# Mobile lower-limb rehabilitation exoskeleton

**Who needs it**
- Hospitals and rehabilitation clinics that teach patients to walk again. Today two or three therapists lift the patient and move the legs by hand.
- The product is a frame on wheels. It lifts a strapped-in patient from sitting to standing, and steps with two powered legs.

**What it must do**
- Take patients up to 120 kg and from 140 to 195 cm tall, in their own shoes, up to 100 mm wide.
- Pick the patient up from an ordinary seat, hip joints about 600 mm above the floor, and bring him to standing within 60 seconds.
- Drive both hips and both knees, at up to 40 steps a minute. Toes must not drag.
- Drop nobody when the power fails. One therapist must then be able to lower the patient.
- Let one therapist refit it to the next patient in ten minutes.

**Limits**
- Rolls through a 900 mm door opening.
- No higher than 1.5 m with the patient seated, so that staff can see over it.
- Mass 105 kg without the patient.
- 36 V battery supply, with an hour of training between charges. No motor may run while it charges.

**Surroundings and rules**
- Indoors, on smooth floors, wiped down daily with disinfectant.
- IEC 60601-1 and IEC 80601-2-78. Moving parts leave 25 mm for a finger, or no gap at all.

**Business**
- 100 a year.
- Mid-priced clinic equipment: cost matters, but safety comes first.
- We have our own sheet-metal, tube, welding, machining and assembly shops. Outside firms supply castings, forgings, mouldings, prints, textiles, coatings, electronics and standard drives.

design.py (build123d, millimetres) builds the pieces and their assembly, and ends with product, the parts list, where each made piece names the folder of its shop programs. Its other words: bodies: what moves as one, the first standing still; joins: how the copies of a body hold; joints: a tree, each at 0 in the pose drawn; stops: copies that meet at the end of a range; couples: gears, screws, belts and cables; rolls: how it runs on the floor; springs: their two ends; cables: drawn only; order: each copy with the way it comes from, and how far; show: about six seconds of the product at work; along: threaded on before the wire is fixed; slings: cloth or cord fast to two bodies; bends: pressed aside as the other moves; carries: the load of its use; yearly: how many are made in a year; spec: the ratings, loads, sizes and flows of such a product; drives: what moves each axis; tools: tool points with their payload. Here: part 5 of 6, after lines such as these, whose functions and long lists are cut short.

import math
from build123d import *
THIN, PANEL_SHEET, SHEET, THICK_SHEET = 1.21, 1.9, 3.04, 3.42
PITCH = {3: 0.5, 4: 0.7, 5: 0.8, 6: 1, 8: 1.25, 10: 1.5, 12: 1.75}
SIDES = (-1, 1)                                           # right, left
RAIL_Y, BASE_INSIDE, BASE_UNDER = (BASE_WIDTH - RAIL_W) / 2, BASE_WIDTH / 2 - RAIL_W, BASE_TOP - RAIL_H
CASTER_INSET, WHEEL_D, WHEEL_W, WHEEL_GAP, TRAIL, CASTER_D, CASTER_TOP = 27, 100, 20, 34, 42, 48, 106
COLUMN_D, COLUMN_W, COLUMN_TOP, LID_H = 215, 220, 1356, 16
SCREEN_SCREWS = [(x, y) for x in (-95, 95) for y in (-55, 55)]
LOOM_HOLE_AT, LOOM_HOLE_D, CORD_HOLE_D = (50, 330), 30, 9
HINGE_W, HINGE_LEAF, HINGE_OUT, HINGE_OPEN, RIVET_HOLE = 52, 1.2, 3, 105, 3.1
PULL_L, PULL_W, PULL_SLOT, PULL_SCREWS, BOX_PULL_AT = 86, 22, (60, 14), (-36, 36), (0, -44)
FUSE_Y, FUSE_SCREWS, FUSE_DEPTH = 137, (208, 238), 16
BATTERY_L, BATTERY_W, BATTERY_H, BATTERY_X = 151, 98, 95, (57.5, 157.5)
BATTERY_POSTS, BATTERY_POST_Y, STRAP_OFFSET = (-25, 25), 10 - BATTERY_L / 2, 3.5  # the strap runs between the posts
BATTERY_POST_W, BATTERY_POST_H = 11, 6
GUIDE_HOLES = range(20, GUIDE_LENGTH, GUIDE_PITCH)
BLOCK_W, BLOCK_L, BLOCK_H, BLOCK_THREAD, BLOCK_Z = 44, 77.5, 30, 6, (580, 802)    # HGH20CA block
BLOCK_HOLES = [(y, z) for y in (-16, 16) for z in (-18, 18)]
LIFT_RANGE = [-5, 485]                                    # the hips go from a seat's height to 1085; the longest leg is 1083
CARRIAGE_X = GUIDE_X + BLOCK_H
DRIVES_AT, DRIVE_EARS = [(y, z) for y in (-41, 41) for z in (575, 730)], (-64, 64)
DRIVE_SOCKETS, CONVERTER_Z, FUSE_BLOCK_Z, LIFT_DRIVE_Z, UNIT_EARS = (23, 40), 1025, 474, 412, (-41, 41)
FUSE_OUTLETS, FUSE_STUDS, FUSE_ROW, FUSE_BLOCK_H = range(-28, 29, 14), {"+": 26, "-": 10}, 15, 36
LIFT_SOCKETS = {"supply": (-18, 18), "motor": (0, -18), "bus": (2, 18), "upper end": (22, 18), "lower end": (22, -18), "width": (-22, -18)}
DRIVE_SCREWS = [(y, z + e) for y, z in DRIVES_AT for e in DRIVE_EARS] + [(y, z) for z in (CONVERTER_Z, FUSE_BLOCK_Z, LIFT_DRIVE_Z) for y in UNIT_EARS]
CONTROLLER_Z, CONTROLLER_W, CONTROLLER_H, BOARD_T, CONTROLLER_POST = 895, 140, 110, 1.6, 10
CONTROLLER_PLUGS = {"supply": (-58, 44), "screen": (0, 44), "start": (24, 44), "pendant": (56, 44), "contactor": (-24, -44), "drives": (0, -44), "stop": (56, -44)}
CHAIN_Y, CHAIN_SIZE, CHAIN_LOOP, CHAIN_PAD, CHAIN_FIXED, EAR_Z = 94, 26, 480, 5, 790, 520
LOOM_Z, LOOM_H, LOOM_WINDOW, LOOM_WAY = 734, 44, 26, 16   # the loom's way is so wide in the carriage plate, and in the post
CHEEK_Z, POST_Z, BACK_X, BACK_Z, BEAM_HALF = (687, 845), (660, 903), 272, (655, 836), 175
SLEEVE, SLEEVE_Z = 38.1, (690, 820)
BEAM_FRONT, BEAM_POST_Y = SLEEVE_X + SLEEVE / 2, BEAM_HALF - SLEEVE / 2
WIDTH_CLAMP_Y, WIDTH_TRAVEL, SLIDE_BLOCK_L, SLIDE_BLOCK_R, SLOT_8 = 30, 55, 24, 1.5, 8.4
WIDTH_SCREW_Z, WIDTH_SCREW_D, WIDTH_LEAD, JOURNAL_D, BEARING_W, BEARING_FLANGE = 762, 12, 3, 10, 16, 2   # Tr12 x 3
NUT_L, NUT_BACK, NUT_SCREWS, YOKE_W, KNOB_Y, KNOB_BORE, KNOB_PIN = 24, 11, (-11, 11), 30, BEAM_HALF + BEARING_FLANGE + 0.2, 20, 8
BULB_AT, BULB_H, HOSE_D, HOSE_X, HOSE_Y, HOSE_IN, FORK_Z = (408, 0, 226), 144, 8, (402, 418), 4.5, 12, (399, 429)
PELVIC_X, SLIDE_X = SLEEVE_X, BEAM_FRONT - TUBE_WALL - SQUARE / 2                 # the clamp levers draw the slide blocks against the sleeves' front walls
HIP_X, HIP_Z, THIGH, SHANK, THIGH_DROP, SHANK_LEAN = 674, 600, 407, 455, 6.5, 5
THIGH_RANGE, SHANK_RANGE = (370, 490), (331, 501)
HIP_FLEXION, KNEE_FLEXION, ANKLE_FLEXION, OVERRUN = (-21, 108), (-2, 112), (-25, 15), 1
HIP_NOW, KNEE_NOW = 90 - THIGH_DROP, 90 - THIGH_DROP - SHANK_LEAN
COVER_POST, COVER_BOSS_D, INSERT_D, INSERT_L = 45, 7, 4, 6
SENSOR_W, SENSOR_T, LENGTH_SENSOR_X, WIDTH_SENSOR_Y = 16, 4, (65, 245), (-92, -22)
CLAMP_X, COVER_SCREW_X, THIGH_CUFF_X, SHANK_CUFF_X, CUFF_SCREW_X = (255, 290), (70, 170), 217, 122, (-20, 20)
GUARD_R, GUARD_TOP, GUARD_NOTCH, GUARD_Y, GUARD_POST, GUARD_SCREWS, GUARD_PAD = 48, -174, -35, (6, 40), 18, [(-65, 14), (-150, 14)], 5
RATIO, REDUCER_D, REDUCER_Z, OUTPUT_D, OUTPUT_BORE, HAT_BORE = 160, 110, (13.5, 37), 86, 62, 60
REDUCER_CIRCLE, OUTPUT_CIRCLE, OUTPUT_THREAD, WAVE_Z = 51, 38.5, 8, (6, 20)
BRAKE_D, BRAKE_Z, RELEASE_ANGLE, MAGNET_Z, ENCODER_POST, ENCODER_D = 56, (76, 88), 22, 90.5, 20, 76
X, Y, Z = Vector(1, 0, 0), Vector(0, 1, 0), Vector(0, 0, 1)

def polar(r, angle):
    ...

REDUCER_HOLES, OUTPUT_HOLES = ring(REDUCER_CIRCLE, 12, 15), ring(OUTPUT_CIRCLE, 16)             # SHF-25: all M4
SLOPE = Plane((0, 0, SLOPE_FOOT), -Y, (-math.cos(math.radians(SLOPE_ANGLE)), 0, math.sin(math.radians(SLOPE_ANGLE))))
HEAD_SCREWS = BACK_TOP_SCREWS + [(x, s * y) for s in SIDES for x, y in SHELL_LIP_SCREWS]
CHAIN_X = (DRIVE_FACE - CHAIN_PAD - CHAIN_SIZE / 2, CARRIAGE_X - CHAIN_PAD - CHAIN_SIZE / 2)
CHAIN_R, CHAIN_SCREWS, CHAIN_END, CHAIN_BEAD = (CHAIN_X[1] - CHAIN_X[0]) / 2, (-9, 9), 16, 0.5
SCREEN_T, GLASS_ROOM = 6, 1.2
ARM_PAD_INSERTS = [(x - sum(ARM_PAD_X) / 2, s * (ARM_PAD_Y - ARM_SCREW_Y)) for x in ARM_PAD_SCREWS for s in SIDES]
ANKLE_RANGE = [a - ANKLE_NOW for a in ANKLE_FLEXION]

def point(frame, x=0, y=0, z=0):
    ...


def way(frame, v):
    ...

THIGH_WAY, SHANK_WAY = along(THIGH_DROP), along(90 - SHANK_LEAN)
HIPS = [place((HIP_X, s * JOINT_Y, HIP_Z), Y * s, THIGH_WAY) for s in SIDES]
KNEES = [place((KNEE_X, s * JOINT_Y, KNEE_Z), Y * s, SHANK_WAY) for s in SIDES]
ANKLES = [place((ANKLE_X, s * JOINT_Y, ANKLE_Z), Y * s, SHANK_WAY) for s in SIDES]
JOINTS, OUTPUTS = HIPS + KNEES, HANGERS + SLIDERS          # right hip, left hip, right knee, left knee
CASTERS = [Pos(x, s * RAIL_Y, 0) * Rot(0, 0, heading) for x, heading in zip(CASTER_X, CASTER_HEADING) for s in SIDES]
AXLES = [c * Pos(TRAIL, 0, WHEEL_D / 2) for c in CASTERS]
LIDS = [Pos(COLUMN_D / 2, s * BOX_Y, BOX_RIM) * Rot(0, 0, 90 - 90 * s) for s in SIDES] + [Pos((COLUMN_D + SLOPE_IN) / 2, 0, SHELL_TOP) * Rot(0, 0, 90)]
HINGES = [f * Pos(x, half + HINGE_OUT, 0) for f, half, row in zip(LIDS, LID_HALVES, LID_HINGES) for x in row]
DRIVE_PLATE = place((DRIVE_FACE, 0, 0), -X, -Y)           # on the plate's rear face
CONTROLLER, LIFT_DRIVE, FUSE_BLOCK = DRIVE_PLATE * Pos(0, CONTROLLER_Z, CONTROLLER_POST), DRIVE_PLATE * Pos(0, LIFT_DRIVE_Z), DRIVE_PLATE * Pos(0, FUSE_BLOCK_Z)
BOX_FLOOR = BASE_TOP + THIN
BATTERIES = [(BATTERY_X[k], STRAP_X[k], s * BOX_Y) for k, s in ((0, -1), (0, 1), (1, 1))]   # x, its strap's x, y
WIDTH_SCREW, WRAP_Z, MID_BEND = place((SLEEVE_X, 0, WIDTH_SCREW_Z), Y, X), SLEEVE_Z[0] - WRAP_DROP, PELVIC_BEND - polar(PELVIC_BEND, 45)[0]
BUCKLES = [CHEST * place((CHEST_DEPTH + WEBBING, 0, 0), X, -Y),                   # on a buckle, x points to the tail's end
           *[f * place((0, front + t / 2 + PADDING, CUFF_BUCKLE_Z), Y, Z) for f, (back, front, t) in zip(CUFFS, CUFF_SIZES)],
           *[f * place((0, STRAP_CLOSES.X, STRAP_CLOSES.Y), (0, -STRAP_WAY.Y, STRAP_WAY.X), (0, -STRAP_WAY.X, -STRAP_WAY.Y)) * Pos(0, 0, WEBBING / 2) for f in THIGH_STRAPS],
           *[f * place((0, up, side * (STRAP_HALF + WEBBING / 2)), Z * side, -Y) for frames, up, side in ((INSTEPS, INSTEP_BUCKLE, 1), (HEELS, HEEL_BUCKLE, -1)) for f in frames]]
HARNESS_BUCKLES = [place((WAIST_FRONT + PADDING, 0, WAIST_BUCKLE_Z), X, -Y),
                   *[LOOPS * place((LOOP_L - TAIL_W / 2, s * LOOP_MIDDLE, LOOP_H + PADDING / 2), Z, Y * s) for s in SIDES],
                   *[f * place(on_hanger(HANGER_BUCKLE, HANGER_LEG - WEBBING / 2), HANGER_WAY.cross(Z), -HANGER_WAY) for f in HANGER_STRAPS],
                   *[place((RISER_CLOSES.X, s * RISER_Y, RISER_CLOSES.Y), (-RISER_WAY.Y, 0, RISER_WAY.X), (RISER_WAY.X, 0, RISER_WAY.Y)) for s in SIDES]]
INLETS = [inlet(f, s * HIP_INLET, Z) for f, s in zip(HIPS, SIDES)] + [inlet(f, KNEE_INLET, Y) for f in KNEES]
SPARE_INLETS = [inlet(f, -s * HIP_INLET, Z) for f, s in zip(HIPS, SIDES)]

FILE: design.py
# ---------------------------------------------------------------- pieces

WHITE, BLACK, BLACK_METAL, CLOTH = "#eceeef paint", "#1c1c1e paint", "#1e1f21 anodised aluminium", "#1b1b1e fabric"
STEEL, STRONG_STEEL, SHEET_STEEL, ALLOY, SHEET_ALLOY = "mild steel S235", "structural steel S355", "steel DC01", "aluminium 6061-T6", "aluminium 5052-H32"


def made(material, finish, *names, **more):
    return {name: {"folder": name.lower().replace(" ", "_"), "material": material, "finish": finish, **more} for name in names}


def bought(what, material, finish, grams, *threads, **more):
    return {"bought": what, "material": material, "finish": finish, "grams": grams, **({"threads": list(threads)} if threads else {}), **more}


def standard(what, *names, **more):
    return {name: {"bought": what, **more} for name in names}


def thread(d, start, end, male=False, pitch=None):
    return {"male": male, "d": d, "pitch": pitch or PITCH[d], "from": list(start), "to": list(end)}


def tapped(d, points, z0, z1):
    return [thread(d, (x, y, z0), (x, y, z1)) for x, y in points]


def panel_thread(d, length):
    return thread(d, (0, 0, 0), (0, 0, -length), True, 1 if d < 20 else 1.5)


def standoff_threads(length, d=3):
    return thread(d, (0, 0, 0), (0, 0, -2 * d), True), thread(d, (0, 0, length), (0, 0, length - 2 * d - 1))


CASTER = "twin-wheel medical caster 100 mm with total lock and directional lock, M12 stem, 100 kg"
GUIDE = "profile rail guide size 20 (HGR20 rail, HGH20CA blocks)"
ACTUATOR = "hoist linear actuator 36 V 120 W, 4 kN, 490 mm stroke, push only, self-locking, with safety nut, manual lowering, limit switches and Hall encoder"
LEAD_SCREW = "lead screw Tr12 x 3, right and left hand, with machined end and two block nuts"
REDUCER = "strain wave reducer size 25, 160:1, hat type with crossed roller bearing"
MOTOR = "frameless brushless motor 76 mm, 36 V 200 W, 0.64 N m at 3000 rpm, with thermistor"
BRAKE = "spring-applied brake 24 V 7 W, 0.8 N m, with push-push hand release"
TOUCH_SCREEN = "panel touch screen 9 inch, 24 V 8 W"
CHAIN = "drag chain 22 x 22, R48, with end brackets"
HINGE = "steel butt hinge 52 mm with 105 degree stop"

PIECES = {
    **made(STEEL, WHITE, "Side rail", "Cross member", "Caster boss", "Mast boss", "Mast foot", "Right upright", "Left upright", "Rail pad", "Gusset", "Mast head", "Shell spacer", "Lift lug",
           "Carriage post", "Beam plate", "Beam post", "Knob post", "Width yoke", "Hanger pad", "Arm sleeve", "Arm plate", "Arm tube"),
    **made(STRONG_STEEL, WHITE, "Carriage plate", "Carriage rib", "Carriage cheek", "Push handle", "Width sleeve", "Slide block", "Pelvic tube", "Right side post", "Left side post"),
    **made(SHEET_STEEL, WHITE, "Right column shell", "Left column shell", "Column back", "Column lid", "Right box wall", "Left box wall", "Box front", "Box floor", "Right lid", "Left lid", "Right side cover", "Left side cover"),
    **made("galvanised steel DX51D", "zinc steel", "Battery strap"),
    **made(STRONG_STEEL, BLACK, "Back bracket", "Strap clamp"),
    **made(SHEET_ALLOY, "aluminium", "Drive plate", "Power panel"),
    **made(SHEET_ALLOY, BLACK, "Back shell", "Ankle guard"),
    **made(ALLOY, BLACK, "Thigh cuff", "Shank cuff"),
    **made(SHEET_ALLOY, WHITE, "Right footplate", "Left footplate"),
    **made(ALLOY, BLACK_METAL, "Link plate", "Thigh slider", "Shank slider", "Right hip hanger", "Left hip hanger", "Cuff bridge"),
    **made(ALLOY, "aluminium", "Joint housing", "End cap"),
    **made("stainless steel 303", "stainless steel", "Rotor shaft", "Sensing rod", "Ankle pivot"),
    **made("spring steel", "blackened steel", "Toe spring"),
    **made("acetal (POM)", "black plastic", "Ankle bush"),
    **made("PA12", "black plastic", "Sleeve liner", "Screw bearing"),
    **made("ABS", "#eceeef plastic", "Thigh cover", "Shank cover"),
    **made("fabric", CLOTH, "Chest belt", "Waist belt", "Right leg loop", "Left leg loop", "Hanger strap", "Rear strap", "Thigh band", "Shank band", "Thigh strap", "Instep strap", "Instep tail", "Heel strap", "Heel tail",
           "Hip strap", "Thigh liner", "Shank liner"),
    **made("foam", "black foam", "Ankle pad"),
    **made("FR4", "green", "Controller board", "Encoder board"),

    "Rail cap": bought("ribbed tube plug 63.5 x 47.6", "LDPE", "black plastic", 16),
    "Caster stem": bought(CASTER, "steel", "#3a3c3e plastic", 170, thread(12, (0, 0, BASE_UNDER), (0, 0, BASE_UNDER + 20), True)),
    "Caster fork": bought(CASTER, "PA6", "#e4e4e0 plastic", 170),
    "Caster wheel": bought(CASTER, "PA6", "#8f908c plastic", 250),
    "Lock pedal": bought(CASTER, "PA6", "#ee6a4a plastic", 10),
    "Release pedal": bought(CASTER, "PA6", "#35b88a plastic", 10),
    "Guide rail": bought(GUIDE, "steel", "steel", 1810),
    "Guide block": bought(GUIDE, "steel", "steel", 300, *[thread(5, (BLOCK_H, y, z), (BLOCK_H - BLOCK_THREAD, y, z)) for y, z in BLOCK_HOLES]),
    "Lift actuator case": bought(ACTUATOR, "aluminium", "#2a2b2d plastic", 2300),
    "Lift actuator rod": bought(ACTUATOR, "stainless steel", "stainless steel", 700),
    "Lowering lever": bought(ACTUATOR, "PA6", "#d8282a plastic", 20),
    "Width lead screw": bought(LEAD_SCREW, "steel", "steel", 210),
    "Width nut": bought(LEAD_SCREW, "phosphor bronze", "brass", 180, *[thread(5, (SLEEVE / 2, y, 0), (SLEEVE / 2 - 12, y, 0)) for y in NUT_SCREWS]),
    "Width knob": bought("star knob 50 mm, bore 10, cross-drilled", "PA6", "black plastic", 35),
    "Clamp lever": bought("adjustable clamp lever 63 mm, M8 x 25", "zinc", "black paint", 70, thread(8, (0, 0, 0), (0, 0, -25), True)),
    "End switch": bought("inductive end switch 24 V, PNP, normally closed", "PBT", "#e8b81c plastic", 25),
    "Drag chain": bought(CHAIN, "PA6", "black plastic", 110),
    "Chain bracket": bought(CHAIN, "PA6", "black plastic", 10, *[thread(4, (CHAIN_SIZE / 2 + CHAIN_PAD, 0, z), (CHAIN_SIZE / 2 - 2, 0, z)) for z in CHAIN_SCREWS]),
    "Servo drive": bought("servo drive 36 V, 10 A, 25 A peak, CANopen, with two encoder inputs, analogue input, enable input and brake output", "aluminium", "#24262a paint", 300),
    "Lift drive": bought("DC motor drive 36 V, 6 A, 12 A peak, CANopen, with ramps, current limit, and analogue, end switch and enable inputs", "aluminium", "#24262a paint", 150),
    "Fuse block": bought("fuse block 58 V 80 A with minus bus, two M5 studs and five two-pole outlets, blade fuses 4 x 15 A and 7.5 A", "PBT", "black plastic", 110),
    "Length sensor": bought("self-adhesive magnetic position sensor 170 mm, 5 V 2 mA, with lead and plug", "PA6", "black plastic", 12),
    "Width sensor": bought("self-adhesive magnetic position sensor 60 mm, 5 V 2 mA, with lead and plug", "PA6", "black plastic", 6),
    **{name: bought("disc magnet 6 x 3", "neodymium", "nickel", 0.6) for name in ("Length magnet", "Width magnet")},
    "Converter": bought("DC-DC converter 36 V to 24 V 10 A, with remote-off input", "aluminium", "aluminium", 270),
    "Controller standoff": bought("hex standoff M3 x 10, male-female", "brass", "brass", 2, *standoff_threads(CONTROLLER_POST)),
    "Encoder standoff": bought("hex standoff M3 x 20, male-female", "brass", "brass", 4, *standoff_threads(ENCODER_POST)),
    "Cover standoff": bought("hex standoff M3 x 45, male-female", "brass", "brass", 9, *standoff_threads(COVER_POST)),
    "Guard standoff": bought("hex standoff M4 x 18, male-female", "stainless steel", "stainless steel", 6, *standoff_threads(GUARD_POST, 4)),
    "Slot brush": bought("self-adhesive strip brush 42 mm", "PA6", "black plastic", 45, flexible=True),
    "Slot flap": bought("self-adhesive silicone sealing lip 43 x 1.2", "silicone", "white rubber", 6),
    "Screen housing": bought(TOUCH_SCREEN, "ABS", "#e6e8ea plastic", 520, *tapped(3, SCREEN_SCREWS, 0, SCREEN_T - 0.6)),
    "Screen glass": bought(TOUCH_SCREEN, "glass", "#12181c plastic", 120),
    "Key switch": bought("key switch 16 mm, 48 V 10 A", "zinc", "#2c2c2e plastic", 30, panel_thread(16, 14)),
    "Start button": bought("push button 16 mm, 24 V, lit", "PC", "#2aa876 plastic", 14, panel_thread(16, 14)),
    "USB socket": bought("panel USB socket 22 mm with flap", "ABS", "#d9dbdc plastic", 16, panel_thread(22, 14)),
    "Charging socket": bought("charging socket 22 mm, 3 poles, 48 V 5 A, with cap", "PA6", "black plastic", 30, panel_thread(22, 16)),
    "Emergency stop button": bought("emergency stop button 22 mm, two break contacts, 48 V 6 A", "PA6", "#d8282a plastic", 45, panel_thread(22, 18)),
    "Stop button guard": bought("guard ring for 22 mm stop button", "PA6", "#f2c070 plastic", 12),
    "Small panel nut": bought("knurled panel ring M16 x 1", "PA6", "black plastic", 1, thread(16, (0, 0, 0), (0, 0, 5), pitch=1)),
    "Large panel nut": bought("knurled panel ring M22 x 1.5", "PA6", "black plastic", 2, thread(22, (0, 0, 0), (0, 0, 5), pitch=1.5)),
    "Loom grommet": bought("rubber grommet for a 30 mm hole", "rubber EPDM", "black rubber", 3),
    "Cord grommet": bought("rubber grommet for a 9 mm hole", "rubber EPDM", "white rubber", 1),
    "Window grommet": bought("rubber grommet for a 26 x 44 opening", "rubber EPDM", "black rubber", 3),
    "Loom sleeve": bought("rubber sleeve grommet 16 x 44", "rubber EPDM", "black rubber", 6),
    "Lead grommet": bought("silicone sleeve grommet for a 9 mm hole", "silicone", "black rubber", 0.4),
    "Battery pad": bought("self-adhesive foam strip 20 x 3", "foam", "black foam", 1),
    "Cord clip": bought("nylon P-clip 4 mm", "PA6", "white plastic", 1),
    "Pendant holder": bought("pocket holder for the pendant", "ABS", "black plastic", 35),
    "Pendant": bought("two-key pendant for hoist actuators, 24 V", "ABS", "#6f756f plastic", 80),
    "Hinge fixed leaf": bought(HINGE, "steel", WHITE, 14),
    "Hinge lid leaf": bought(HINGE, "steel", WHITE, 8),
    "Lid pull": bought("flush pull 86 x 22", "zinc", "chrome", 40, *tapped(3, [(e, 0) for e in PULL_SCREWS], 0, 4.4)),
    "Battery": bought("lithium iron phosphate battery 12 V 12 Ah, 151 x 98 x 95, with protection for 30 A, 50 A for seconds, and three in series, and M5 screw terminals", "ABS", "#222326 plastic", 1800),
    "Terminal boot": bought("insulating boot for an M5 battery terminal", "TPE", "black rubber", 1),
    "Contactor": bought("DC contactor 48 V 60 A, coil 24 V 4 W, with mirror contact", "PA6", "#30343a plastic", 210),
    "Fuse holder": bought("fuse holder with a 40 A and a 10 A strip fuse", "PA6", "black plastic", 45, *tapped(3, [(0, s * (FUSE_SCREWS[1] - FUSE_SCREWS[0]) / 2) for s in SIDES], 0, 5.5)),
    "Handle foam": bought("foam grip 25 x 42 x 192", "foam", "black foam", 25),
    "Handle plug": bought("ribbed tube plug 25.4", "TPE", "white plastic", 3),
    "Back cushion": bought("contoured wheelchair back cushion with zipped cover and two lumbar air pads", "foam", "#8e8f96 fabric", 420),
    "Shin pad": bought("foam shin pad with hook tape", "foam", "black foam", 20),
    "Buckle": bought("cam buckle for 38 mm webbing", "acetal (POM)", "black plastic", 14),
    "Harness buckle": bought("adjustable steel harness buckle for 38 mm webbing, 15 kN, with two catches", "steel", "blackened steel", 85),
    "Right pad hose": bought("rubber hose 8 x 4, 355 long", "rubber", "black rubber", 15, tube=HOSE_D),
    "Left pad hose": bought("rubber hose 8 x 4, 375 long", "rubber", "black rubber", 16, tube=HOSE_D),
    "Hose fork": bought("Y connector for 8 mm hose", "PP", "black plastic", 3),
    "Bulb hose": bought("rubber hose 8 x 4, 53 long", "rubber", "black rubber", 2, tube=HOSE_D),
    "Pump bulb": bought("inflation bulb with valve", "rubber", "black rubber", 40),
    "Loom wrap": bought("spiral wrap 42 mm", "LDPE", "white plastic", 70, flexible=True),
    "Cable tie": bought("cable tie 4.8 x 200", "PA6", "white plastic", 1, flexible=True),
    "Arm ferrule": bought("telescope ferrule 31.75 to 25.4", "PA6", "black plastic", 12),
    "Hand grip": bought("rubber grip 25 x 118", "rubber", "#66686a rubber", 36),
    "Arm pad": bought("forearm trough pad with M5 inserts", "foam", "black foam", 230, *tapped(5, ARM_PAD_INSERTS, 0, 10)),
    "Circular spline": bought(REDUCER, "steel", "steel", 560, *tapped(4, OUTPUT_HOLES, 0, OUTPUT_THREAD)),
    "Flexspline": bought(REDUCER, "steel", "steel", 560),
    "Wave generator": bought(REDUCER, "steel", "steel", 160),
    "Shaft seal": bought("rotary shaft seal 20 x 28 x 4", "rubber NBR", "black rubber", 3),
    "Rod seal": bought("rotary shaft seal 5 x 9 x 2", "rubber NBR", "black rubber", 0.3),
    "Cable grommet": bought("slit grommet for a 25 mm hole and two 9 mm cables", "rubber EPDM", "black rubber", 3),
    "Blanking plug": bought("blanking grommet for a 25 mm hole", "rubber EPDM", "white rubber", 4),
    "Joint cap": bought("soft membrane cap for a 63.5 mm hole", "TPE", "#eceeef plastic", 9),
    "Stop pin": bought("hardened dowel pin ISO 8734 6 x 18", "bearing steel 100Cr6", "steel", 4),
    "Ankle stop pin": bought("hardened dowel pin ISO 8734 10 x 22", "bearing steel 100Cr6", "blackened steel", 13),
    "Spring post": bought("grooved spring post M5", "steel", "blackened steel", 4, thread(5, (0, 0, 0), (0, 0, -10), True)),
    "Preload wave washer": bought("wave spring washer for a 26 mm bearing", "spring steel", "steel", 0.4, flexible=True),
    "Shaft key": bought("parallel key DIN 6885 A 5 x 5 x 10", "steel", "steel", 2),
    "Circlip": bought("circlip DIN 471 17 x 1", "spring steel", "blackened steel", 1, flexible=True),
    "Bore circlip": bought("circlip for a 32 mm bore, 1.2 thick, with inverted lugs", "spring steel", "blackened steel", 2, flexible=True),

    "Motor stator": bought(MOTOR, "steel", "copper", 330),
    "Motor rotor": bought(MOTOR, "steel", "steel", 150),
    "Brake body": bought(BRAKE, "steel", "blackened steel", 150),
    "Brake disc": bought(BRAKE, "steel", "steel", 25),
    "Brake lever": bought(BRAKE, "steel", "#d8282a paint", 9),
    "Joint plug": bought("keyed 18-way plug and socket with foot, 12 A a power pin", "PA6", "black plastic", 6),
    "Rotor encoder magnet": bought("encoder ring magnet 20 x 12 x 3, eight poles", "neodymium", "nickel", 5),
    "Output encoder magnet": bought("encoder magnet 5 x 3, diametric", "neodymium", "nickel", 0.4),
    **{name: bought(f"rivet nut M{d} with flush head", "steel", "zinc steel", grams, thread(d, (0, 0, 0), (0, 0, -2 * d - 1)))
       for name, d, grams in (("Switch rivet nut", 4, 1), ("Box rivet nut", 5, 1.5), ("Plate rivet nut", 5, 1.5), ("Cover rivet nut", 6, 3.2))},

    # Screws that have no lock nut and are no setting go in with medium-strength thread locker, which isn't listed as a join
    **standard("BEARING 6804", "Front bearing inner ring", "Front bearing outer ring"),
    **standard("BEARING 6803", "Rear bearing inner ring", "Rear bearing outer ring"),
    **standard("ORING 66x1.5", "Output O-ring"),
    **standard("CLINCH M3", "Board clinch nut"),
    **standard("CLINCH M4", "Head clinch nut", "Back clinch nut", "Drive clinch nut"),
    **standard("CLINCH M6", "Shell clinch nut"),
    **standard("ISO2338 3x20", "Knob pin"),
    **standard("ISO10642 M10x30", "Ankle screw", finish="blackened steel"),
    **standard("ISO7089 M5", "Carriage washer"),
    **standard("ISO7089 M8", "Washer"),
    **standard("ISO10511 M4", "Clip nut"),
    **standard("ISO7040 M6", "Bracket nut", "Back shell nut", "Arm nut"),
    **standard("ISO7040 M12", "Lift nut"),
    **standard("TAPPING 3.5x9.5", "Holder screw"),
    **standard("RIVET 3x2.41", "Hinge rivet", finish=WHITE),
    **standard("RIVET 4x9.35", "Strap rivet"),
    **standard("INSERT M3x6", "Cover insert"),
    **standard("ISO4762 M3x12", "End cap screw"),
    **standard("ISO4762 M3x20", "Brake screw"),
    **standard("ISO4762 M4x12", "Output screw"),
    **standard("ISO4762 M4x14", "Chain end screw"),
    **standard("ISO4762 M4x30", "End switch screw"),
    **standard("ISO4762 M4x40", "Reducer screw"),
    **standard("ISO4762 M5x12", "Box screw", "Yoke screw"),
    **standard("ISO4762 M5x14", "Carriage screw"),
    **standard("ISO4762 M5x16", "Rail screw"),
    **standard("ISO4762 M8x25", "Hanger screw"),
    **standard("ISO4762 M10x25", "Mast screw"),
    **standard("ISO4762 M12x60", "Lift bolt"),
    **standard("ISO7380 M3x5", "Pull screw"),
    **standard("ISO7380 M3x6", "Controller screw", "Screen screw", "Fuse holder screw", "Encoder screw", "Plug screw"),
    **standard("ISO7380 M3x20", "Cover screw"),
    **standard("ISO7380 M4x6", "Drive screw", "Panel screw", finish="stainless steel"),
    **standard("ISO7380 M4x8", "Chain anchor screw", "Contactor screw"),
    **standard("ISO7380 M4x8", "Small shell screw", "Back screw", "Guard screw", finish="stainless steel"),
    **standard("ISO7380 M4x10", "Clip screw", finish="stainless steel"),
    **standard("ISO7380 M4x35", "Cuff screw"),
    **standard("ISO7380 M5x10", "Drive plate screw", "Arm pad screw"),
    **standard("ISO7380 M6x10", "Shell screw", finish="stainless steel"),
    **standard("ISO7380 M6x12", "Side cover screw", finish="stainless steel"),
    **standard("ISO7380 M6x16", "Hip strap screw"),
    **standard("ISO7380 M6x25", "Back shell screw"),
    **standard("ISO7380 M6x45", "Arm screw", finish="blackened steel"),
    **standard("ISO7380 M6x55", "Bracket screw", finish="stainless steel"),
    **standard("ISO7380 M8x20", "Length clamp screw", finish="blackened steel"),
}


# ---------------------------------------------------------------- bodies, joins and joints

def one(name, k=0):
    return f"{name}-{k + 1}"


def each(name, count, k=0, after=0):
    """The k-th set of count copies, counted on from the first so many."""
    return [one(name, after + k * count + n) for n in range(count)]


def ones(k, *names):
    return [one(name, k) for name in names]


SIDE_NAMES, JOINT_NAMES = ("right", "left"), ("right hip", "left hip", "right knee", "left knee")
CASTER_NAMES, LID_NAMES = ("rear right", "rear left", "front right", "front left"), ("right lid", "left lid", "column lid")
LINKS, ABOVE = ("right thigh", "left thigh", "right shank", "left shank"), ("right pelvis", "left pelvis", "right lower thigh", "left lower thigh")
OUTPUT_PLATES = [one("Right hip hanger"), one("Left hip hanger"), *each("Thigh slider", 2)]
COVERS = each("Thigh cover", 2) + each("Shank cover", 2)
SHELLS, BANDS = each("Thigh cuff", 2) + each("Shank cuff", 2), each("Thigh band", 2) + each("Shank band", 2)
LINERS, SLIDER_COPIES = each("Thigh liner", 2) + each("Shank liner", 2), each("Thigh slider", 2) + each("Shank slider", 2)
FOOTPLATES, SIDE_COVERS = ones(0, "Right footplate", "Left footplate"), ones(0, "Right side cover", "Left side cover")
LID_COPIES, WALLS = ones(0, "Right lid", "Left lid", "Column lid"), ones(0, "Right box wall", "Left box wall", "Right column shell")
UPRIGHTS, COLUMN_SHELLS = ones(0, "Right upright", "Left upright"), ones(0, "Right column shell", "Left column shell")
SIDE_POSTS, BEAM_POSTS = ones(0, "Right side post", "Left side post"), ones(0, "Beam post", "Knob post")
LEG_LOOPS, PAD_HOSES = ones(0, "Right leg loop", "Left leg loop"), ones(0, "Right pad hose", "Left pad hose")
BUCKLED = ["Chest belt-1", *BANDS, *[c for name in ("Thigh strap", "Instep strap", "Heel strap") for c in each(name, 2)]]
HARNESS = ["Waist belt-1", *LEG_LOOPS, *each("Hanger strap", 2), *each("Rear strap", 2)]

BODIES = {
    "base": each("Side rail", 2),
    "carriage": [*ones(0, "Carriage plate", "Carriage post", "Beam plate", "Screw bearing", "Back bracket", "Back shell", "Back cushion", "Chest belt", "Buckle", "Hose fork", "Bulb hose", "Pump bulb", "Lift actuator rod", "Window grommet", "Loom sleeve", "Width sensor"),
                 *ones(1, "Lift bolt", "Lift nut", "Chain bracket"), *BEAM_POSTS, *HARNESS, *PAD_HOSES, *each("Harness buckle", 7), *each("Sleeve liner", 8), *each("Carriage washer", 16), *each("Carriage screw", 16),
                 *[c for name in ("Guide block", "Bracket screw", "Bracket nut", "Back shell screw", "Back shell nut") for c in each(name, 4)],
                 *[c for name in ("Carriage rib", "Carriage cheek", "Width sleeve", "Push handle", "Handle foam", "Handle plug", "Chain end screw", "Strap clamp", "Hip strap") for c in each(name, 2)]],
    "width screw": ones(0, "Width lead screw", "Width knob", "Knob pin"),
}
JOINS = [
    # the frame is MAG welded, the sheet metal TIG welded
    *[[c, r, "weld"] for c in each("Cross member", 2) for r in each("Side rail", 2)],
    *[[one("Caster boss", k), one("Side rail", k % 2), "weld"] for k in range(4)],
    *[[one("Mast boss", k), one("Cross member", k // 3), "weld"] for k in range(6)],
    *[[one("Rail cap", k), one("Side rail", k % 2), "press"] for k in range(4)],
    *[[c, "Mast foot-1", "weld"] for c in UPRIGHTS + each("Gusset", 2) + each("Lift lug", 2)],
    *[[u, c, "weld"] for k, u in enumerate(UPRIGHTS) for c in (*ones(k, "Rail pad", "Gusset"), "Mast head-1")],
    ["Shell spacer-1", "Left upright-1", "weld"],
    *[[a, b, "weld"] for k in range(2) for a, b in ((one("Box floor", k), WALLS[k]), (one("Box front", k), WALLS[k]), ones(k, "Box floor", "Box front"))],
    *[[c, "Carriage plate-1", "weld"] for c in each("Carriage rib", 2) + each("Carriage cheek", 2)],
    *[[c, "Carriage post-1", "weld"] for c in each("Carriage cheek", 2) + ["Beam plate-1"]],
    *[[c, "Beam plate-1", "weld"] for c in each("Carriage cheek", 2) + each("Width sleeve", 2)],
    *[[p, s, "weld"] for p in BEAM_POSTS for s in each("Width sleeve", 2)],
    *[[c, sheet, "press"] for name, count, sheet in (("Shell clinch nut", 4, "Mast head-1"), ("Head clinch nut", 9, "Mast head-1"), ("Back clinch nut", 2, "Column back-1"),
                                                     ("Drive clinch nut", len(DRIVE_SCREWS), "Drive plate-1"), ("Board clinch nut", 4, "Drive plate-1")) for c in each(name, count)],
    *[[c, one("Cross member", k), "crimp"] for k in range(2) for c in each("Box rivet nut", 4, k)], *[[c, UPRIGHTS[0], "crimp"] for c in each("Switch rivet nut", 4)],
    *[[c, tubes[k], "crimp"] for name, count, tubes in (("Plate rivet nut", 2, UPRIGHTS), ("Cover rivet nut", 3, SIDE_POSTS)) for k in range(2) for c in each(name, count, k)],
    *[[one(name, k), shell, how] for k, shell in enumerate(COLUMN_SHELLS) for name, how in (("Slot brush", "glue"), ("Slot flap", "glue"), ("Loom grommet", "snap"))], ["Cord grommet-1", COLUMN_SHELLS[0], "snap"],
    ["Pendant-1", "Pendant holder-1", "rests"], ["Screen glass-1", "Screen housing-1", "glue"], *[["Drag chain-1", c, "snap"] for c in each("Chain bracket", 2)],
    ["Window grommet-1", "Carriage plate-1", "press"], ["Loom sleeve-1", "Carriage post-1", "press"], *[[*ones(k, "Battery pad", "Battery strap"), "glue"] for k in range(3)],
    *[[c, one("Battery", k), "press"] for k in range(3) for c in each("Terminal boot", 2, k)],
    *[[one("Sleeve liner", k), one("Width sleeve", k % 2), "snap"] for k in range(8)], *[["Knob pin-1", c, "press"] for c in ones(0, "Width knob", "Width lead screw")],
    ["Width sensor-1", "Beam plate-1", "glue"], ["Width magnet-1", "Width nut-1", "glue"],
    # the hoses are pushed onto barbed nipples; each is drawn in a plain hole
    *[[h, c, "press"] for h in PAD_HOSES for c in ones(0, "Back cushion", "Hose fork")], *[["Bulb hose-1", c, "press"] for c in ones(0, "Hose fork", "Pump bulb")],
    *[[c, "Back shell-1", "glue"] for c in ones(0, "Back cushion", "Chest belt", "Waist belt")],
    *[[one("Harness buckle", k), c, "sew"] for k, c in enumerate(HARNESS)],   # the stitched eye round each buckle's bar is drawn flat
    *[[one("Buckle", k), c, "sew"] for k, c in enumerate(BUCKLED)],
]
AXES = [{"name": "lift", "type": "slide", "on": "base", "moves": "carriage", "at": [CARRIAGE_X, 0, sum(BLOCK_Z) / 2], "axis": Z, "range": LIFT_RANGE}]
STOPS, COUPLES, FEET_UP = [], [], {"lift": 70}
DRIVES = [{"joint": "lift", "by": ones(0, "Lift actuator case", "Lift actuator rod"), "rated": 4000, "peak": 4000, "speed": 9, "brake": True}]


def hinge(name, on, moves, frame, axis, **more):
    return {"name": name, "type": "hinge", "on": on, "moves": moves, "at": frame.position, "axis": axis, **more}


AXES.append(hinge("width", "carriage", "width screw", WIDTH_SCREW * Pos(0, 0, BEAM_POST_Y), -Y, range=[0, 360 * WIDTH_TRAVEL / WIDTH_LEAD]))
for k, (side, s) in enumerate(zip(SIDE_NAMES, SIDES)):
    BODIES[f"{side} pelvis"] = [*each("Pelvic tube", 2, k), *each("Slide block", 2, k), *each("Clamp lever", 2, k), *each("Yoke screw", 2, k), *each("Washer", 2, k), *each("Washer", 4, k, 4), *each("Hanger screw", 4, k), *each("Arm pad screw", 2, k), *each("Side cover screw", 3, k),
                                *each("Cover rivet nut", 3, k), SIDE_COVERS[k], SIDE_POSTS[k], *each("Cable tie", 4, k), one("Strap clamp", 2 + k), *each("Hip strap screw", 2, k),
                                *ones(k, "Width nut", "Width yoke", "Loom wrap", "Hanger pad", "Arm sleeve", "Arm plate", "Arm tube", "Arm screw", "Arm nut", "Arm ferrule", "Hand grip", "Arm pad")]
    BODIES[f"{side} lower shank"] = [*ones(k, "Shank slider", "Ankle pivot", "Ankle screw", "Spring post", "Toe spring", "Ankle guard", "Ankle pad"), one("Length magnet", 2 + k),
                                     *[c for name in ("Ankle stop pin", "Guard standoff", "Guard screw") for c in each(name, 2, k)]]
    BODIES[f"{side} foot"] = [FOOTPLATES[k], *ones(k, "Instep strap", "Instep tail", "Heel strap", "Heel tail"), *each("Ankle bush", 2, k), *each("Strap rivet", 8, k), one("Buckle", 7 + k), one("Buckle", 9 + k)]
    BODIES[f"{side} thigh"], BODIES[f"{side} shank"] = [*ones(k, "Thigh strap", "Blanking plug"), one("Buckle", 5 + k)], [one("Shin pad", k)]
    BODIES[f"{side} lower thigh"] = [one("Length magnet", k)]
    JOINS += [*[[c, SIDE_POSTS[k], "weld"] for c in each("Pelvic tube", 2, k) + ones(k, "Hanger pad", "Arm sleeve", "Arm plate")], [*ones(k, "Arm plate", "Arm sleeve"), "weld"],
              *[[*ones(2 * k + n, "Slide block", "Pelvic tube"), "weld"] for n in range(2)],   # a bevelled butt weld, dressed flush; the bevel isn't drawn
              [*ones(k, "Push handle", "Carriage cheek"), "weld"], [*ones(k, "Handle foam", "Push handle"), "press"], [*ones(k, "Handle plug", "Push handle"), "press"],
              [*ones(k, "Blanking plug", "Thigh cover"), "snap"], [*ones(k, "Hand grip", "Arm tube"), "press"], [one("Loom wrap", k), one("Pelvic tube", 2 * k), "clamp"],
              *[[c, one("Loom wrap", k), "tie"] for c in each("Cable tie", 4, k)], [*ones(k, "Thigh strap", "Thigh cover"), "glue"], [*ones(k, "Shin pad", "Shank liner"), "glue"],
              *[[one("Hanger strap", k), c, "sew"] for c in (LEG_LOOPS[k], "Waist belt-1")], [one("Hip strap", k), LEG_LOOPS[k], "sew"], [LEG_LOOPS[k], one("Thigh strap", k), "glue"], [*ones(k, "Ankle pad", "Ankle guard"), "glue"],
              *[[c, one("Shank slider", k), "press"] for c in each("Ankle stop pin", 2, k)], *[[c, FOOTPLATES[k], "press"] for c in each("Ankle bush", 2, k)]]
    COUPLES.append({"follows": f"{side} width", "drive": "width", "ratio": WIDTH_LEAD / 360, "between": [one("Width nut", k), "Width lead screw-1"], "unit": True, "left": s < 0})
    AXES += [{"name": f"{side} width", "type": "slide", "on": "carriage", "moves": f"{side} pelvis", "at": [PELVIC_X, s * BEAM_HALF, SLEEVE_Z[1]], "axis": Y * s, "range": [0, WIDTH_TRAVEL], "holds_by": [one("Slide block", 2 * k + 1), "Width sleeve-2"]},
             hinge(f"{side} hip", f"{side} pelvis", f"{side} thigh", HIPS[k], -Y, range=[a - HIP_NOW for a in HIP_FLEXION]),
             {"name": f"{side} thigh length", "type": "slide", "on": f"{side} thigh", "moves": f"{side} lower thigh", "at": point(HIPS[k], CLAMP_X[0]), "axis": THIGH_WAY, "range": [n - THIGH for n in THIGH_RANGE], "holds_by": ones(k, "Thigh slider", "Link plate")},
             hinge(f"{side} knee", f"{side} lower thigh", f"{side} shank", KNEES[k], Y, range=[a - KNEE_NOW for a in KNEE_FLEXION]),
             {"name": f"{side} shank length", "type": "slide", "on": f"{side} shank", "moves": f"{side} lower shank", "at": point(KNEES[k], CLAMP_X[0]), "axis": SHANK_WAY, "range": [n - SHANK for n in SHANK_RANGE], "after": FEET_UP, "holds_by": [one("Shank slider", k), one("Link plate", 2 + k)]},
             hinge(f"{side} ankle", f"{side} lower shank", f"{side} foot", ANKLES[k], -Y, range=ANKLE_RANGE, after=FEET_UP)]
    STOPS += [*[{"joint": f"{side} width", "at": end, "between": [one("Clamp lever", 2 * k + 1), "Width sleeve-2"]} for end in (0, WIDTH_TRAVEL)],
              *[{"joint": f"{side} thigh length", "at": n - THIGH, "between": [one("Length clamp screw", 2 * k + 1 - e), one("Thigh slider", k)]} for e, n in enumerate(THIGH_RANGE)],
              *[{"joint": f"{side} shank length", "at": n - SHANK, "between": [one("Length clamp screw", 2 * k + 5 - e), one("Shank slider", k)]} for e, n in enumerate(SHANK_RANGE)],
              *[{"joint": f"{side} ankle", "at": end, "between": [one("Ankle stop pin", 2 * k), FOOTPLATES[k]]} for end in ANKLE_RANGE]]
BODIES["right pelvis"].append("Width magnet-1")

for k, name in enumerate(JOINT_NAMES):
    BODIES.setdefault(ABOVE[k], []).extend([OUTPUT_PLATES[k], *ones(k, "Circular spline", "Output O-ring", "Sensing rod", "Output encoder magnet"), *each("Output screw", len(OUTPUT_HOLES), k)])
    BODIES.setdefault(LINKS[k], []).extend([
        *ones(k, "Link plate", "Stop pin", "Flexspline", "Joint housing", "Shaft seal", "Front bearing outer ring", "Rear bearing outer ring", "Bore circlip", "Preload wave washer", "Motor stator", "End cap", "Lead grommet",
              "Brake body", "Brake lever", "Joint cap", "Joint plug", "Plug screw", "Encoder board", "Cuff bridge", "Length sensor"),
        COVERS[k], SHELLS[k], BANDS[k], LINERS[k], one("Cable grommet", k), one("Buckle", 1 + k), *each("Washer", 2, k, 12),
        *[c for part, count in (("Reducer screw", len(REDUCER_HOLES)), ("End cap screw", 4), ("Brake screw", 3), ("Encoder standoff", 3), ("Encoder screw", 3), ("Length clamp screw", 2), ("Cover insert", 4), ("Cover standoff", 4), ("Cover screw", 4), ("Cuff screw", 4)) for c in each(part, count, k)]])
    BODIES[f"{name} rotor"] = [*ones(k, "Rotor shaft", "Rod seal", "Motor rotor", "Wave generator", "Front bearing inner ring", "Rear bearing inner ring", "Circlip", "Brake disc", "Rotor encoder magnet"), *each("Shaft key", 2, k)]
    JOINS += [[*ones(k, a, b), how] for a, b, how in (
        ("Motor stator", "Joint housing", "glue"), ("Motor rotor", "Rotor shaft", "glue"), ("Rotor encoder magnet", "Rotor shaft", "glue"), ("Output encoder magnet", "Sensing rod", "glue"), ("Shaft seal", "Joint housing", "press"), ("Rod seal", "Rotor shaft", "press"),
        ("Front bearing inner ring", "Rotor shaft", "press"), ("Rear bearing inner ring", "Rotor shaft", "press"), ("Stop pin", "Link plate", "press"), ("Circlip", "Rotor shaft", "snap"), ("Lead grommet", "End cap", "press"))]
    JOINS += [[one("Sensing rod", k), OUTPUT_PLATES[k], "press"], *[[c, SHELLS[k], "glue"] for c in (BANDS[k], LINERS[k])], *[[c, one("Rotor shaft", k), "press"] for c in each("Shaft key", 2, k)],
              [*ones(k, "Length sensor", "Link plate"), "glue"], [one("Length magnet", k), SLIDER_COPIES[k], "glue"],
              [one("Cable grommet", k), COVERS[k], "snap"], *[[c, COVERS[k], "press"] for c in each("Cover insert", 4, k)]]   # the inserts are melted in
    AXES.append(hinge(f"{name} rotor", LINKS[k], f"{name} rotor", JOINTS[k], -Y if k < 2 else Y))
    COUPLES.append({"follows": f"{name} rotor", "drive": name, "ratio": -RATIO, "between": ones(k, "Wave generator", "Circular spline"), "unit": True})
    DRIVES.append({"joint": name, "by": ones(k, "Motor stator", "Motor rotor"), "rated": 67, "peak": 110, "speed": 104, "brake": True})

for k, name in enumerate(CASTER_NAMES):
    BODIES[f"{name} fork"], BODIES[f"{name} wheel"] = ones(k, "Caster fork", "Lock pedal", "Release pedal"), ones(k, "Caster wheel")
    AXES += [hinge(f"{name} swivel", "base", f"{name} fork", CASTERS[k] * Pos(0, 0, CASTER_TOP), Z), hinge(f"{name} wheel", f"{name} fork", f"{name} wheel", AXLES[k], way(AXLES[k], Y))]

for k, name in enumerate(LID_NAMES):
    BODIES[name] = [LID_COPIES[k], one("Lid pull", k), *each("Pull screw", 2, k), *each("Hinge lid leaf", 2, k), *each("Hinge rivet", 4, k, 12)]
    AXES.append(hinge(name, "base", name, HINGES[2 * k], way(HINGES[2 * k], -X), range=[0, HINGE_OPEN]))
    STOPS += [{"joint": name, "at": 0, "between": [LID_COPIES[k], WALLS[k]]}, {"joint": name, "at": HINGE_OPEN, "between": ones(2 * k, "Hinge lid leaf", "Hinge fixed leaf")}]
BODIES["right lid"] += ["Emergency stop button-1", "Stop button guard-1", "Large panel nut-3"]


# ---------------------------------------------------------------- order of assembly

def put(copies, come_from=None, travel=30, **more):
    step = {"put": [copies] if isinstance(copies, str) else copies, **more}
    return step if come_from is None else {**step, "from": Vector(come_from), "travel": travel}


def group(name, *steps):
    return {"group": name, "steps": list(steps)}


def sided(name, travel, count=1, after=0):
    """The right and the left copies, each from its own side."""
    return [put(each(name, count, k, after), Y * s, travel) for k, s in enumerate(SIDES)]


def buckled(k, name="Buckle", straps=BUCKLED):
    return [put(straps[k], in_place="tied"), put(one(name, k), along=straps[k])]


def lid_steps(k):
    """The hinges go onto the wall, and the lid onto them."""
    out, extra = way(LIDS[k], Y), [put("Stop button guard-1", Z), put("Emergency stop button-1", Z, 60), put("Large panel nut-3", -Z, 50)] if k == 0 else []
    return [group(LID_NAMES[k], put(LID_COPIES[k]), put(one("Lid pull", k), Z), put(each("Pull screw", 2, k), -Z), *extra),
            *[put(ones(2 * k + n, "Hinge fixed leaf", "Hinge lid leaf"), out) for n in range(2)], put(each("Hinge rivet", 4, k), out),
            put("@" + LID_NAMES[k], Z, 60), put(each("Hinge rivet", 4, k, 12), out)]


def joint_steps(k):
    """One joint on its link plate, with the plate that its output drives."""
    name, out, key_side = JOINT_NAMES[k], way(JOINTS[k], Z), way(JOINTS[k], X)
    return [
        group(f"{name} shaft", put(one("Rotor shaft", k)), put(ones(k, "Front bearing inner ring", "Front bearing outer ring"), -out, 45), put(one("Rod seal", k), -out)),
        group(f"{name} motor", put(one("Joint housing", k)), put(one("Shaft seal", k), -out), put(f"@{name} shaft", out, 80), put(one("Bore circlip", k), out, 60), put(ones(k, "Motor stator", "Motor rotor"), out, 60),
              put(ones(k, "Rear bearing inner ring", "Rear bearing outer ring"), out, 35), put(one("Preload wave washer", k), out),
              put(one("End cap", k), out, 40), put(one("Lead grommet", k), out), put(each("End cap screw", 4, k), out), put(each("Shaft key", 2, k), key_side, 70), put(ones(k, "Brake body", "Brake disc"), out), put(each("Brake screw", 3, k), out),
              put(one("Rotor encoder magnet", k), out), put(each("Encoder standoff", 3, k), out), put(one("Encoder board", k), out), put(each("Encoder screw", 3, k), out),
              put(one("Brake lever", k), way(JOINTS[k], polar(1, RELEASE_ANGLE)), 40)),
        group(f"{name} output", put(OUTPUT_PLATES[k]), put(one("Sensing rod", k), out), put(one("Output encoder magnet", k), out), *([put(one("Length magnet", k - 2), out)] if k > 1 else [])),
        group(f"{name} cover", put(COVERS[k]), put(each("Cover insert", 4, k), -out, 70), put(each("Cover standoff", 4, k), -out, 70),
              *([put(one("Blanking plug", k), way(SPARE_INLETS[k], Z))] if k < 2 else [])),
        group(name, put(one("Link plate", k)), put(one("Stop pin", k), -out), put(one("Length sensor", k), out), put(ones(k, "Circular spline", "Flexspline", "Wave generator"), out, 40), put(f"@{name} motor", out, 50), put(each("Reducer screw", len(REDUCER_HOLES), k), out, 70),
              put(one("Joint plug", k), out), put(one("Plug screw", k), out), put(one("Circlip", k), -out), put(one("Output O-ring", k), -out), put(f"@{name} output", -out, 110), put(each("Output screw", len(OUTPUT_HOLES), k), -out), put(f"@{name} cover", out, 120), put(each("Cover screw", 4, k), -out, 40),
              put(one("Cable grommet", k), way(INLETS[k], Z)), put(one("Joint cap", k), out))]


def leg_steps(k):
    side, out = SIDE_NAMES[k], Y * SIDES[k]
    clamp = lambda n: [put(each("Washer", 2, n, 12), -out), put(each("Length clamp screw", 2, n), -out)]
    cuff = lambda n: [put(one("Cuff bridge", n), -out), put(BANDS[n], in_place="tied"), put(SHELLS[n], way(JOINTS[n], X), 70), put(each("Cuff screw", 4, n), -out, 40),
                      put(LINERS[n], -out, 45), put(one("Buckle", 1 + n), along=BANDS[n])]
    return [
        *joint_steps(k), *joint_steps(2 + k),
        group(f"{side} foot", put(FOOTPLATES[k]), put(one("Ankle bush", 2 * k), out), put(one("Ankle bush", 2 * k + 1), -out), put(ones(k, "Instep strap", "Heel strap"), in_place="threaded"),
              *[put(one("Buckle", n + k), way(BUCKLES[n + k], Z)) for n in (7, 9)], put(ones(k, "Instep tail", "Heel tail"), in_place="threaded"), put(each("Strap rivet", 8, k), out, 12)),
        group(f"{side} lower shank", put(one("Shank slider", k)), put(one("Length magnet", 2 + k), out), put([*each("Ankle stop pin", 2, k), one("Spring post", k), *each("Guard standoff", 2, k)], -out), put(f"@{side} foot", -out), put(one("Ankle pivot", k), -out), put(one("Ankle screw", k), -out, 35),
              put(one("Toe spring", k), -out)),
        group(f"{side} leg", put(f"@{side} hip"), put(f"@{side} knee", path=[-out * 5, THIGH_WAY * 200]), *clamp(k), put(f"@{side} lower shank", -out), *clamp(2 + k),
              put(one("Ankle guard", k), path=[-out * 5, -SHANK_WAY * 120]), put(each("Guard screw", 2, k), -out), put(one("Ankle pad", k), path=[-out * 5, -SHANK_WAY * 120]),
              *cuff(k), *cuff(2 + k), put(one("Shin pad", k), -SHANK_WAY, 70), *buckled(5 + k))]


def pelvis_steps(k):
    side, out = SIDE_NAMES[k], Y * SIDES[k]
    return [
        group(f"{side} pelvis", put(SIDE_POSTS[k]), put(one("Hanger pad", k), -out), put(each("Pelvic tube", 2, k), -X), put(each("Slide block", 2, k), -out), put(one("Arm sleeve", k), X), put(one("Arm plate", k), Z),
              put(each("Cover rivet nut", 3, k), out), put(one("Arm ferrule", k), X, 40), put(one("Arm tube", k), X, 110), put(one("Arm screw", k), out, 50), put(one("Arm nut", k), -out), put(one("Hand grip", k), Z, 130),
              put(one("Arm pad", k), Z), put(each("Arm pad screw", 2, k), -Z), put(SIDE_COVERS[k], out, 80), put(each("Side cover screw", 3, k), out)),
        put(f"@{side} pelvis", out, 170), *[put(one("Sleeve liner", 4 * k + n), path=[out * 56, X * SIDES[n // 2] * 11.7, Z * SIDES[n % 2] * 45]) for n in range(4)],
        put(one("Width yoke", k), X), put(each("Yoke screw", 2, k) + each("Washer", 2, k), X), put(each("Clamp lever", 2, k), X),
        *leg_steps(k), put(f"@{side} leg", path=[-out * 5, X * 500]), put(each("Washer", 4, k, 4), -out), put(each("Hanger screw", 4, k), -out), put(one("Loom wrap", k), in_place="wound"),
        put(each("Cable tie", 4, k), in_place="tied"), put(one("Hip strap", k), -out), put(one("Strap clamp", 2 + k), -out), put(each("Hip strap screw", 2, k), -out)]


SLOPE_OUT = SLOPE.z_dir
ORDER = [
    put("Cross member-1"), put("Side rail-1", -Y), put("Cross member-2", Z, 60), put("Side rail-2", Y), put(each("Caster boss", 4), -Z, 50), put(each("Mast boss", 6), Z, 50),
    put(each("Box rivet nut", 8), Z), put(each("Rail cap", 2), -X), put(each("Rail cap", 2, 1), X),
    *[put(ones(k, "Caster stem", "Caster fork", "Caster wheel", "Lock pedal", "Release pedal"), -Z) for k in range(4)],
    group("mast head", put("Mast head-1"), put(each("Shell clinch nut", 4) + each("Head clinch nut", 2), -Y), put("Head clinch nut-3", Y), put(each("Head clinch nut", len(HEAD_SCREWS), 0, 3), -Z)),
    group("mast", put("Mast foot-1"), put(each("Lift lug", 2), -Z), put(UPRIGHTS, Z), put(each("Rail pad", 2), X), put(each("Gusset", 2), -X), put("@mast head", Z, 110), put("Shell spacer-1", Y),
          put(each("Plate rivet nut", 4), -X), put(each("Switch rivet nut", 4), -Y)),
    put("@mast", Z, 60), put(each("Mast screw", 6), Z),
    put(each("Guide rail", 2), X), put(each("Rail screw", 2 * len(GUIDE_HOLES)), X), put(["Guide block-2", "Guide block-4"], -Z, 340), put(["Guide block-1", "Guide block-3"], -Z, 120),
    put(ones(0, "Lift actuator case", "Lift actuator rod", "Lowering lever"), path=[Z * 75, -X * 220]), put("Lift bolt-1", path=[Y * 65, -Z * 60]), put("Lift nut-1", path=[-Y * 25, -Z * 60]),
    group("carriage", put("Carriage plate-1"), put(each("Carriage rib", 2), -X), put(each("Carriage cheek", 2), X), put("Carriage post-1", X, 40), put("Beam plate-1", X), put(each("Width sleeve", 2), X), put(BEAM_POSTS, X, 40), *sided("Push handle", 30)),
    put("@carriage", X, 100), put("Window grommet-1", path=[X * 14, Z * 220]), put("Loom sleeve-1", X, 50), put(each("Carriage washer", 16), X), put(each("Carriage screw", 16), X),
    put("Lift nut-2", -X, 140), put("Lift bolt-2", Y, 120),
    put(each("End switch", 2), -Y), put(each("End switch screw", 4), -Y),
    group("drive plate", put("Drive plate-1"), put(each("Drive clinch nut", len(DRIVE_SCREWS)) + each("Board clinch nut", 4), X), put([*each("Servo drive", 4), "Converter-1", "Fuse block-1", "Lift drive-1"], -X), put(each("Drive screw", len(DRIVE_SCREWS)), -X),
          put(each("Controller standoff", 4), -X), put("Controller board-1", -X), put(each("Controller screw", 4), -X)),
    put("@drive plate", -X), put(each("Drive plate screw", 4), -X), put(each("Chain bracket", 2), Y), put(each("Chain anchor screw", 2), path=[X * 12, Y * 30]), put(each("Chain end screw", 2), X), put("Drag chain-1", path=[-Z * 12, Y * 30]),
    *[group(f"{side} shell", put(COLUMN_SHELLS[k]), put(ones(k, "Slot brush", "Slot flap"), -X), put(one("Loom grommet", k), Y * SIDES[k], 20), *([put("Cord clip-1", Y), put("Clip screw-1", -Y), put("Clip nut-1", Y)] if k == 0 else []))
      for k, side in enumerate(SIDE_NAMES)],
    *[put(f"@{side} shell", path=[Y * s * 115, -X * 260]) for side, s in zip(SIDE_NAMES, SIDES)],
    put(each("Shell screw", 5) + each("Small shell screw", 2), Y), put("Small shell screw-3", -Y), put(each("Small shell screw", 4, 0, 3), Z),
    group("column back", put("Column back-1"), put("Back clinch nut-1", Y), put("Back clinch nut-2", -Y), put(ones(0, "Screen housing", "Screen glass"), SLOPE_OUT), put(each("Screen screw", 4), -SLOPE_OUT),
          put(ones(0, "Key switch", "Start button", "USB socket"), SLOPE_OUT, 40), put([*each("Small panel nut", 2), "Large panel nut-1"], -SLOPE_OUT, 40)),
    put("@column back", -X, 120), *sided("Back screw", 30), put(each("Back screw", 2, 1), Z), *lid_steps(2),
    put(["Cord grommet-1", "Pendant holder-1"], -Y), put(each("Holder screw", 2), -Y, 40), put("Pendant-1", Z, 90),
    group("power panel", put("Power panel-1"), put("Contactor-1", Y), put(each("Contactor screw", 2), Y)),
    group("right box", put(WALLS[0]), put("Box front-1", X), put("Box floor-1", -Z)),
    group("left box", put(WALLS[1]), put("Box front-2", X), put("Box floor-2", -Z)),
    put("@right box", -Y), put("@left box", Y), put(each("Battery", 2), path=[X * 20, Z * 240]), put("Battery-3", Z, 240), put(each("Battery pad", 3), Z, 240), put(each("Battery strap", 3), Z, 240), put(each("Box screw", 8) + each("Terminal boot", 6), Z),
    put("Fuse holder-1", Z, 200), put(each("Fuse holder screw", 2), -X), put("Charging socket-1", -X, 40), put("Large panel nut-2", X, 40),
    put("@power panel", Z, 200), put(each("Panel screw", 4), -Y), *lid_steps(0), *lid_steps(1),
    put(each("Handle foam", 2), -X, 200), put(each("Handle plug", 2), -X),
    group("width drive", put(["Width lead screw-1", *each("Width nut", 2)]), put("Screw bearing-1", Y, 70), put("Width knob-1", Y), put("Knob pin-1", X), put("Width magnet-1", -X)),
    put("Width sensor-1", X), put("@width drive", X, 40),
    *pelvis_steps(0), *pelvis_steps(1),
    put("Back bracket-1", X), put(each("Bracket screw", 4), -X, 56), put(each("Bracket nut", 4), X), put("Back shell-1", X), put(each("Rear strap", 2), in_place="threaded"), put(each("Strap clamp", 2), X),
    put(each("Back shell screw", 4), X), put(each("Back shell nut", 4), -X, 20), put("Back cushion-1", X), *[put(one("Harness buckle", k), way(HARNESS_BUCKLES[k], Z)) for k in (5, 6)],
    *buckled(0), *[step for k in (0, 3, 4, 1, 2) for step in buckled(k, "Harness buckle", HARNESS)],
    put(PAD_HOSES, in_place="threaded"), put("Hose fork-1", -Z), put("Bulb hose-1", -Z), put("Pump bulb-1", -Z),
]


# ---------------------------------------------------------------- cables

def cable(d, finish, *runs, bend=None):
    """It runs from corner to corner, rounded to the radius bend. A run is a body and the corners that move with it; a fourth number is a corner's own radius."""
    bodies, corners, radii = zip(*[(body, Vector(*tuple(c)[:3]), (*c, bend or 4 * d)[3]) for body, *cs in runs for c in cs])
    legs = [b - a for a, b in zip(corners, corners[1:])]
    wants = [0, *[r * math.tan(math.radians(a.get_angle(b) / 2)) for r, a, b in zip(radii[1:], legs, legs[1:])], 0]
    shares = [min(1, leg.length / (a + b or 1)) for leg, a, b in zip(legs, wants, wants[1:])]
    through = [[bodies[0], corners[0], legs[0].normalized()]]
    for k in range(1, len(legs)):
        back = wants[k] * min(shares[k - 1:k + 1])
        through += [[bodies[k], corners[k] + way * back * s, way] for s, way in zip(SIDES, (legs[k - 1].normalized(), legs[k].normalized()))]
    through.append([bodies[-1], corners[-1], legs[-1].normalized()])
    return {"d": d, "finish": f"{finish} rubber", "through": [p for p, q in zip(through, through[1:]) if (p[1] - q[1]).length > 1] + through[-1:]}


def wire(d, finish, *corners, bend=None):
    return cable(d, finish, ("base", *corners), bend=bend)


def lead_out(frame, x, y, z, stub):
    """A terminal, and the corner that lies stub from it along the frame's z."""
    return [point(frame, x, y, z), point(frame, x, y, z + stub)]


def controller(plug, stub=20):
    return lead_out(CONTROLLER, *CONTROLLER_PLUGS[plug], BOARD_T, stub)


def drive(k, up, stub):
    """Drives 0 and 1 are the left ones, the lower first."""
    return lead_out(DRIVE_PLATE, DRIVES_AT[k][0] + DRIVE_SOCKETS[0], DRIVES_AT[k][1] + up, DRIVE_SOCKETS[1], stub)


def battery(k, pole, stub, beside=0):
    return lead_out(Pos(BATTERIES[k][0], BATTERIES[k][2], BOX_FLOOR), BATTERY_POSTS["+-".index(pole)], BATTERY_POST_Y + beside, BATTERY_H + BATTERY_POST_H, stub)


def fuse(y, z, stub):
    return [(THIN + FUSE_DEPTH + n, FUSE_Y + y, z) for n in (0, stub)]


def loom_hole(side, x, z):
    """From the box into the column."""
    return [(LOOM_HOLE_AT[0] + x, side * (COLUMN_W / 2 + y), LOOM_HOLE_AT[1] + z) for y in (20, -22)]


def across(x, z, lane):
    """From the left box to the right one, behind the actuator."""
    return [loom_hole(1, x, z)[1], *[(lane, y, LOOM_HOLE_AT[1] + z) for y in (45, -45)], *loom_hole(-1, x, z)[::-1]]


def lift_drive(socket, stub=22):
    return lead_out(LIFT_DRIVE, *LIFT_SOCKETS[socket], 30, stub)


def stud(pole, stub, beside=0):
    return lead_out(FUSE_BLOCK, FUSE_STUDS[pole], beside - FUSE_ROW, FUSE_BLOCK_H, stub)


def outlet(k):
    return lead_out(FUSE_BLOCK, FUSE_OUTLETS[k], FUSE_ROW, FUSE_BLOCK_H, 29)


def width_lead():
    """From the width sensor beside the joints' cables, and between them through the drag chain, to the lift drive."""
    x, y, under, over = BACK_X + THICK_SHEET + SENSOR_T / 2, -4.8, CHAIN_LOOP - CHAIN_R, CHAIN_FIXED + 52
    socket = lift_drive("width", 18)
    return cable(3, "grey", ("carriage", (x, -34, WIDTH_SCREW_Z - SENSOR_W / 2), (x, -34, LOOM_Z), (296, -22, LOOM_Z), (296, y, LOOM_Z), (175, y, LOOM_Z), (175, 30, LOOM_Z), (184.5, 48, LOOM_Z), (184.5, 72, LOOM_Z),
                             (196, CHAIN_Y, LOOM_Z), (196, CHAIN_Y, 682), (CHAIN_X[1], CHAIN_Y, 612), (CHAIN_X[1], CHAIN_Y, under, CHAIN_R)),
                 ("base", (CHAIN_X[0], CHAIN_Y, under, CHAIN_R), (CHAIN_X[0], CHAIN_Y, over, 20), (socket[1].X, CHAIN_Y, over), (socket[1].X, CHAIN_Y, socket[1].Z), *socket[::-1]), bend=9)
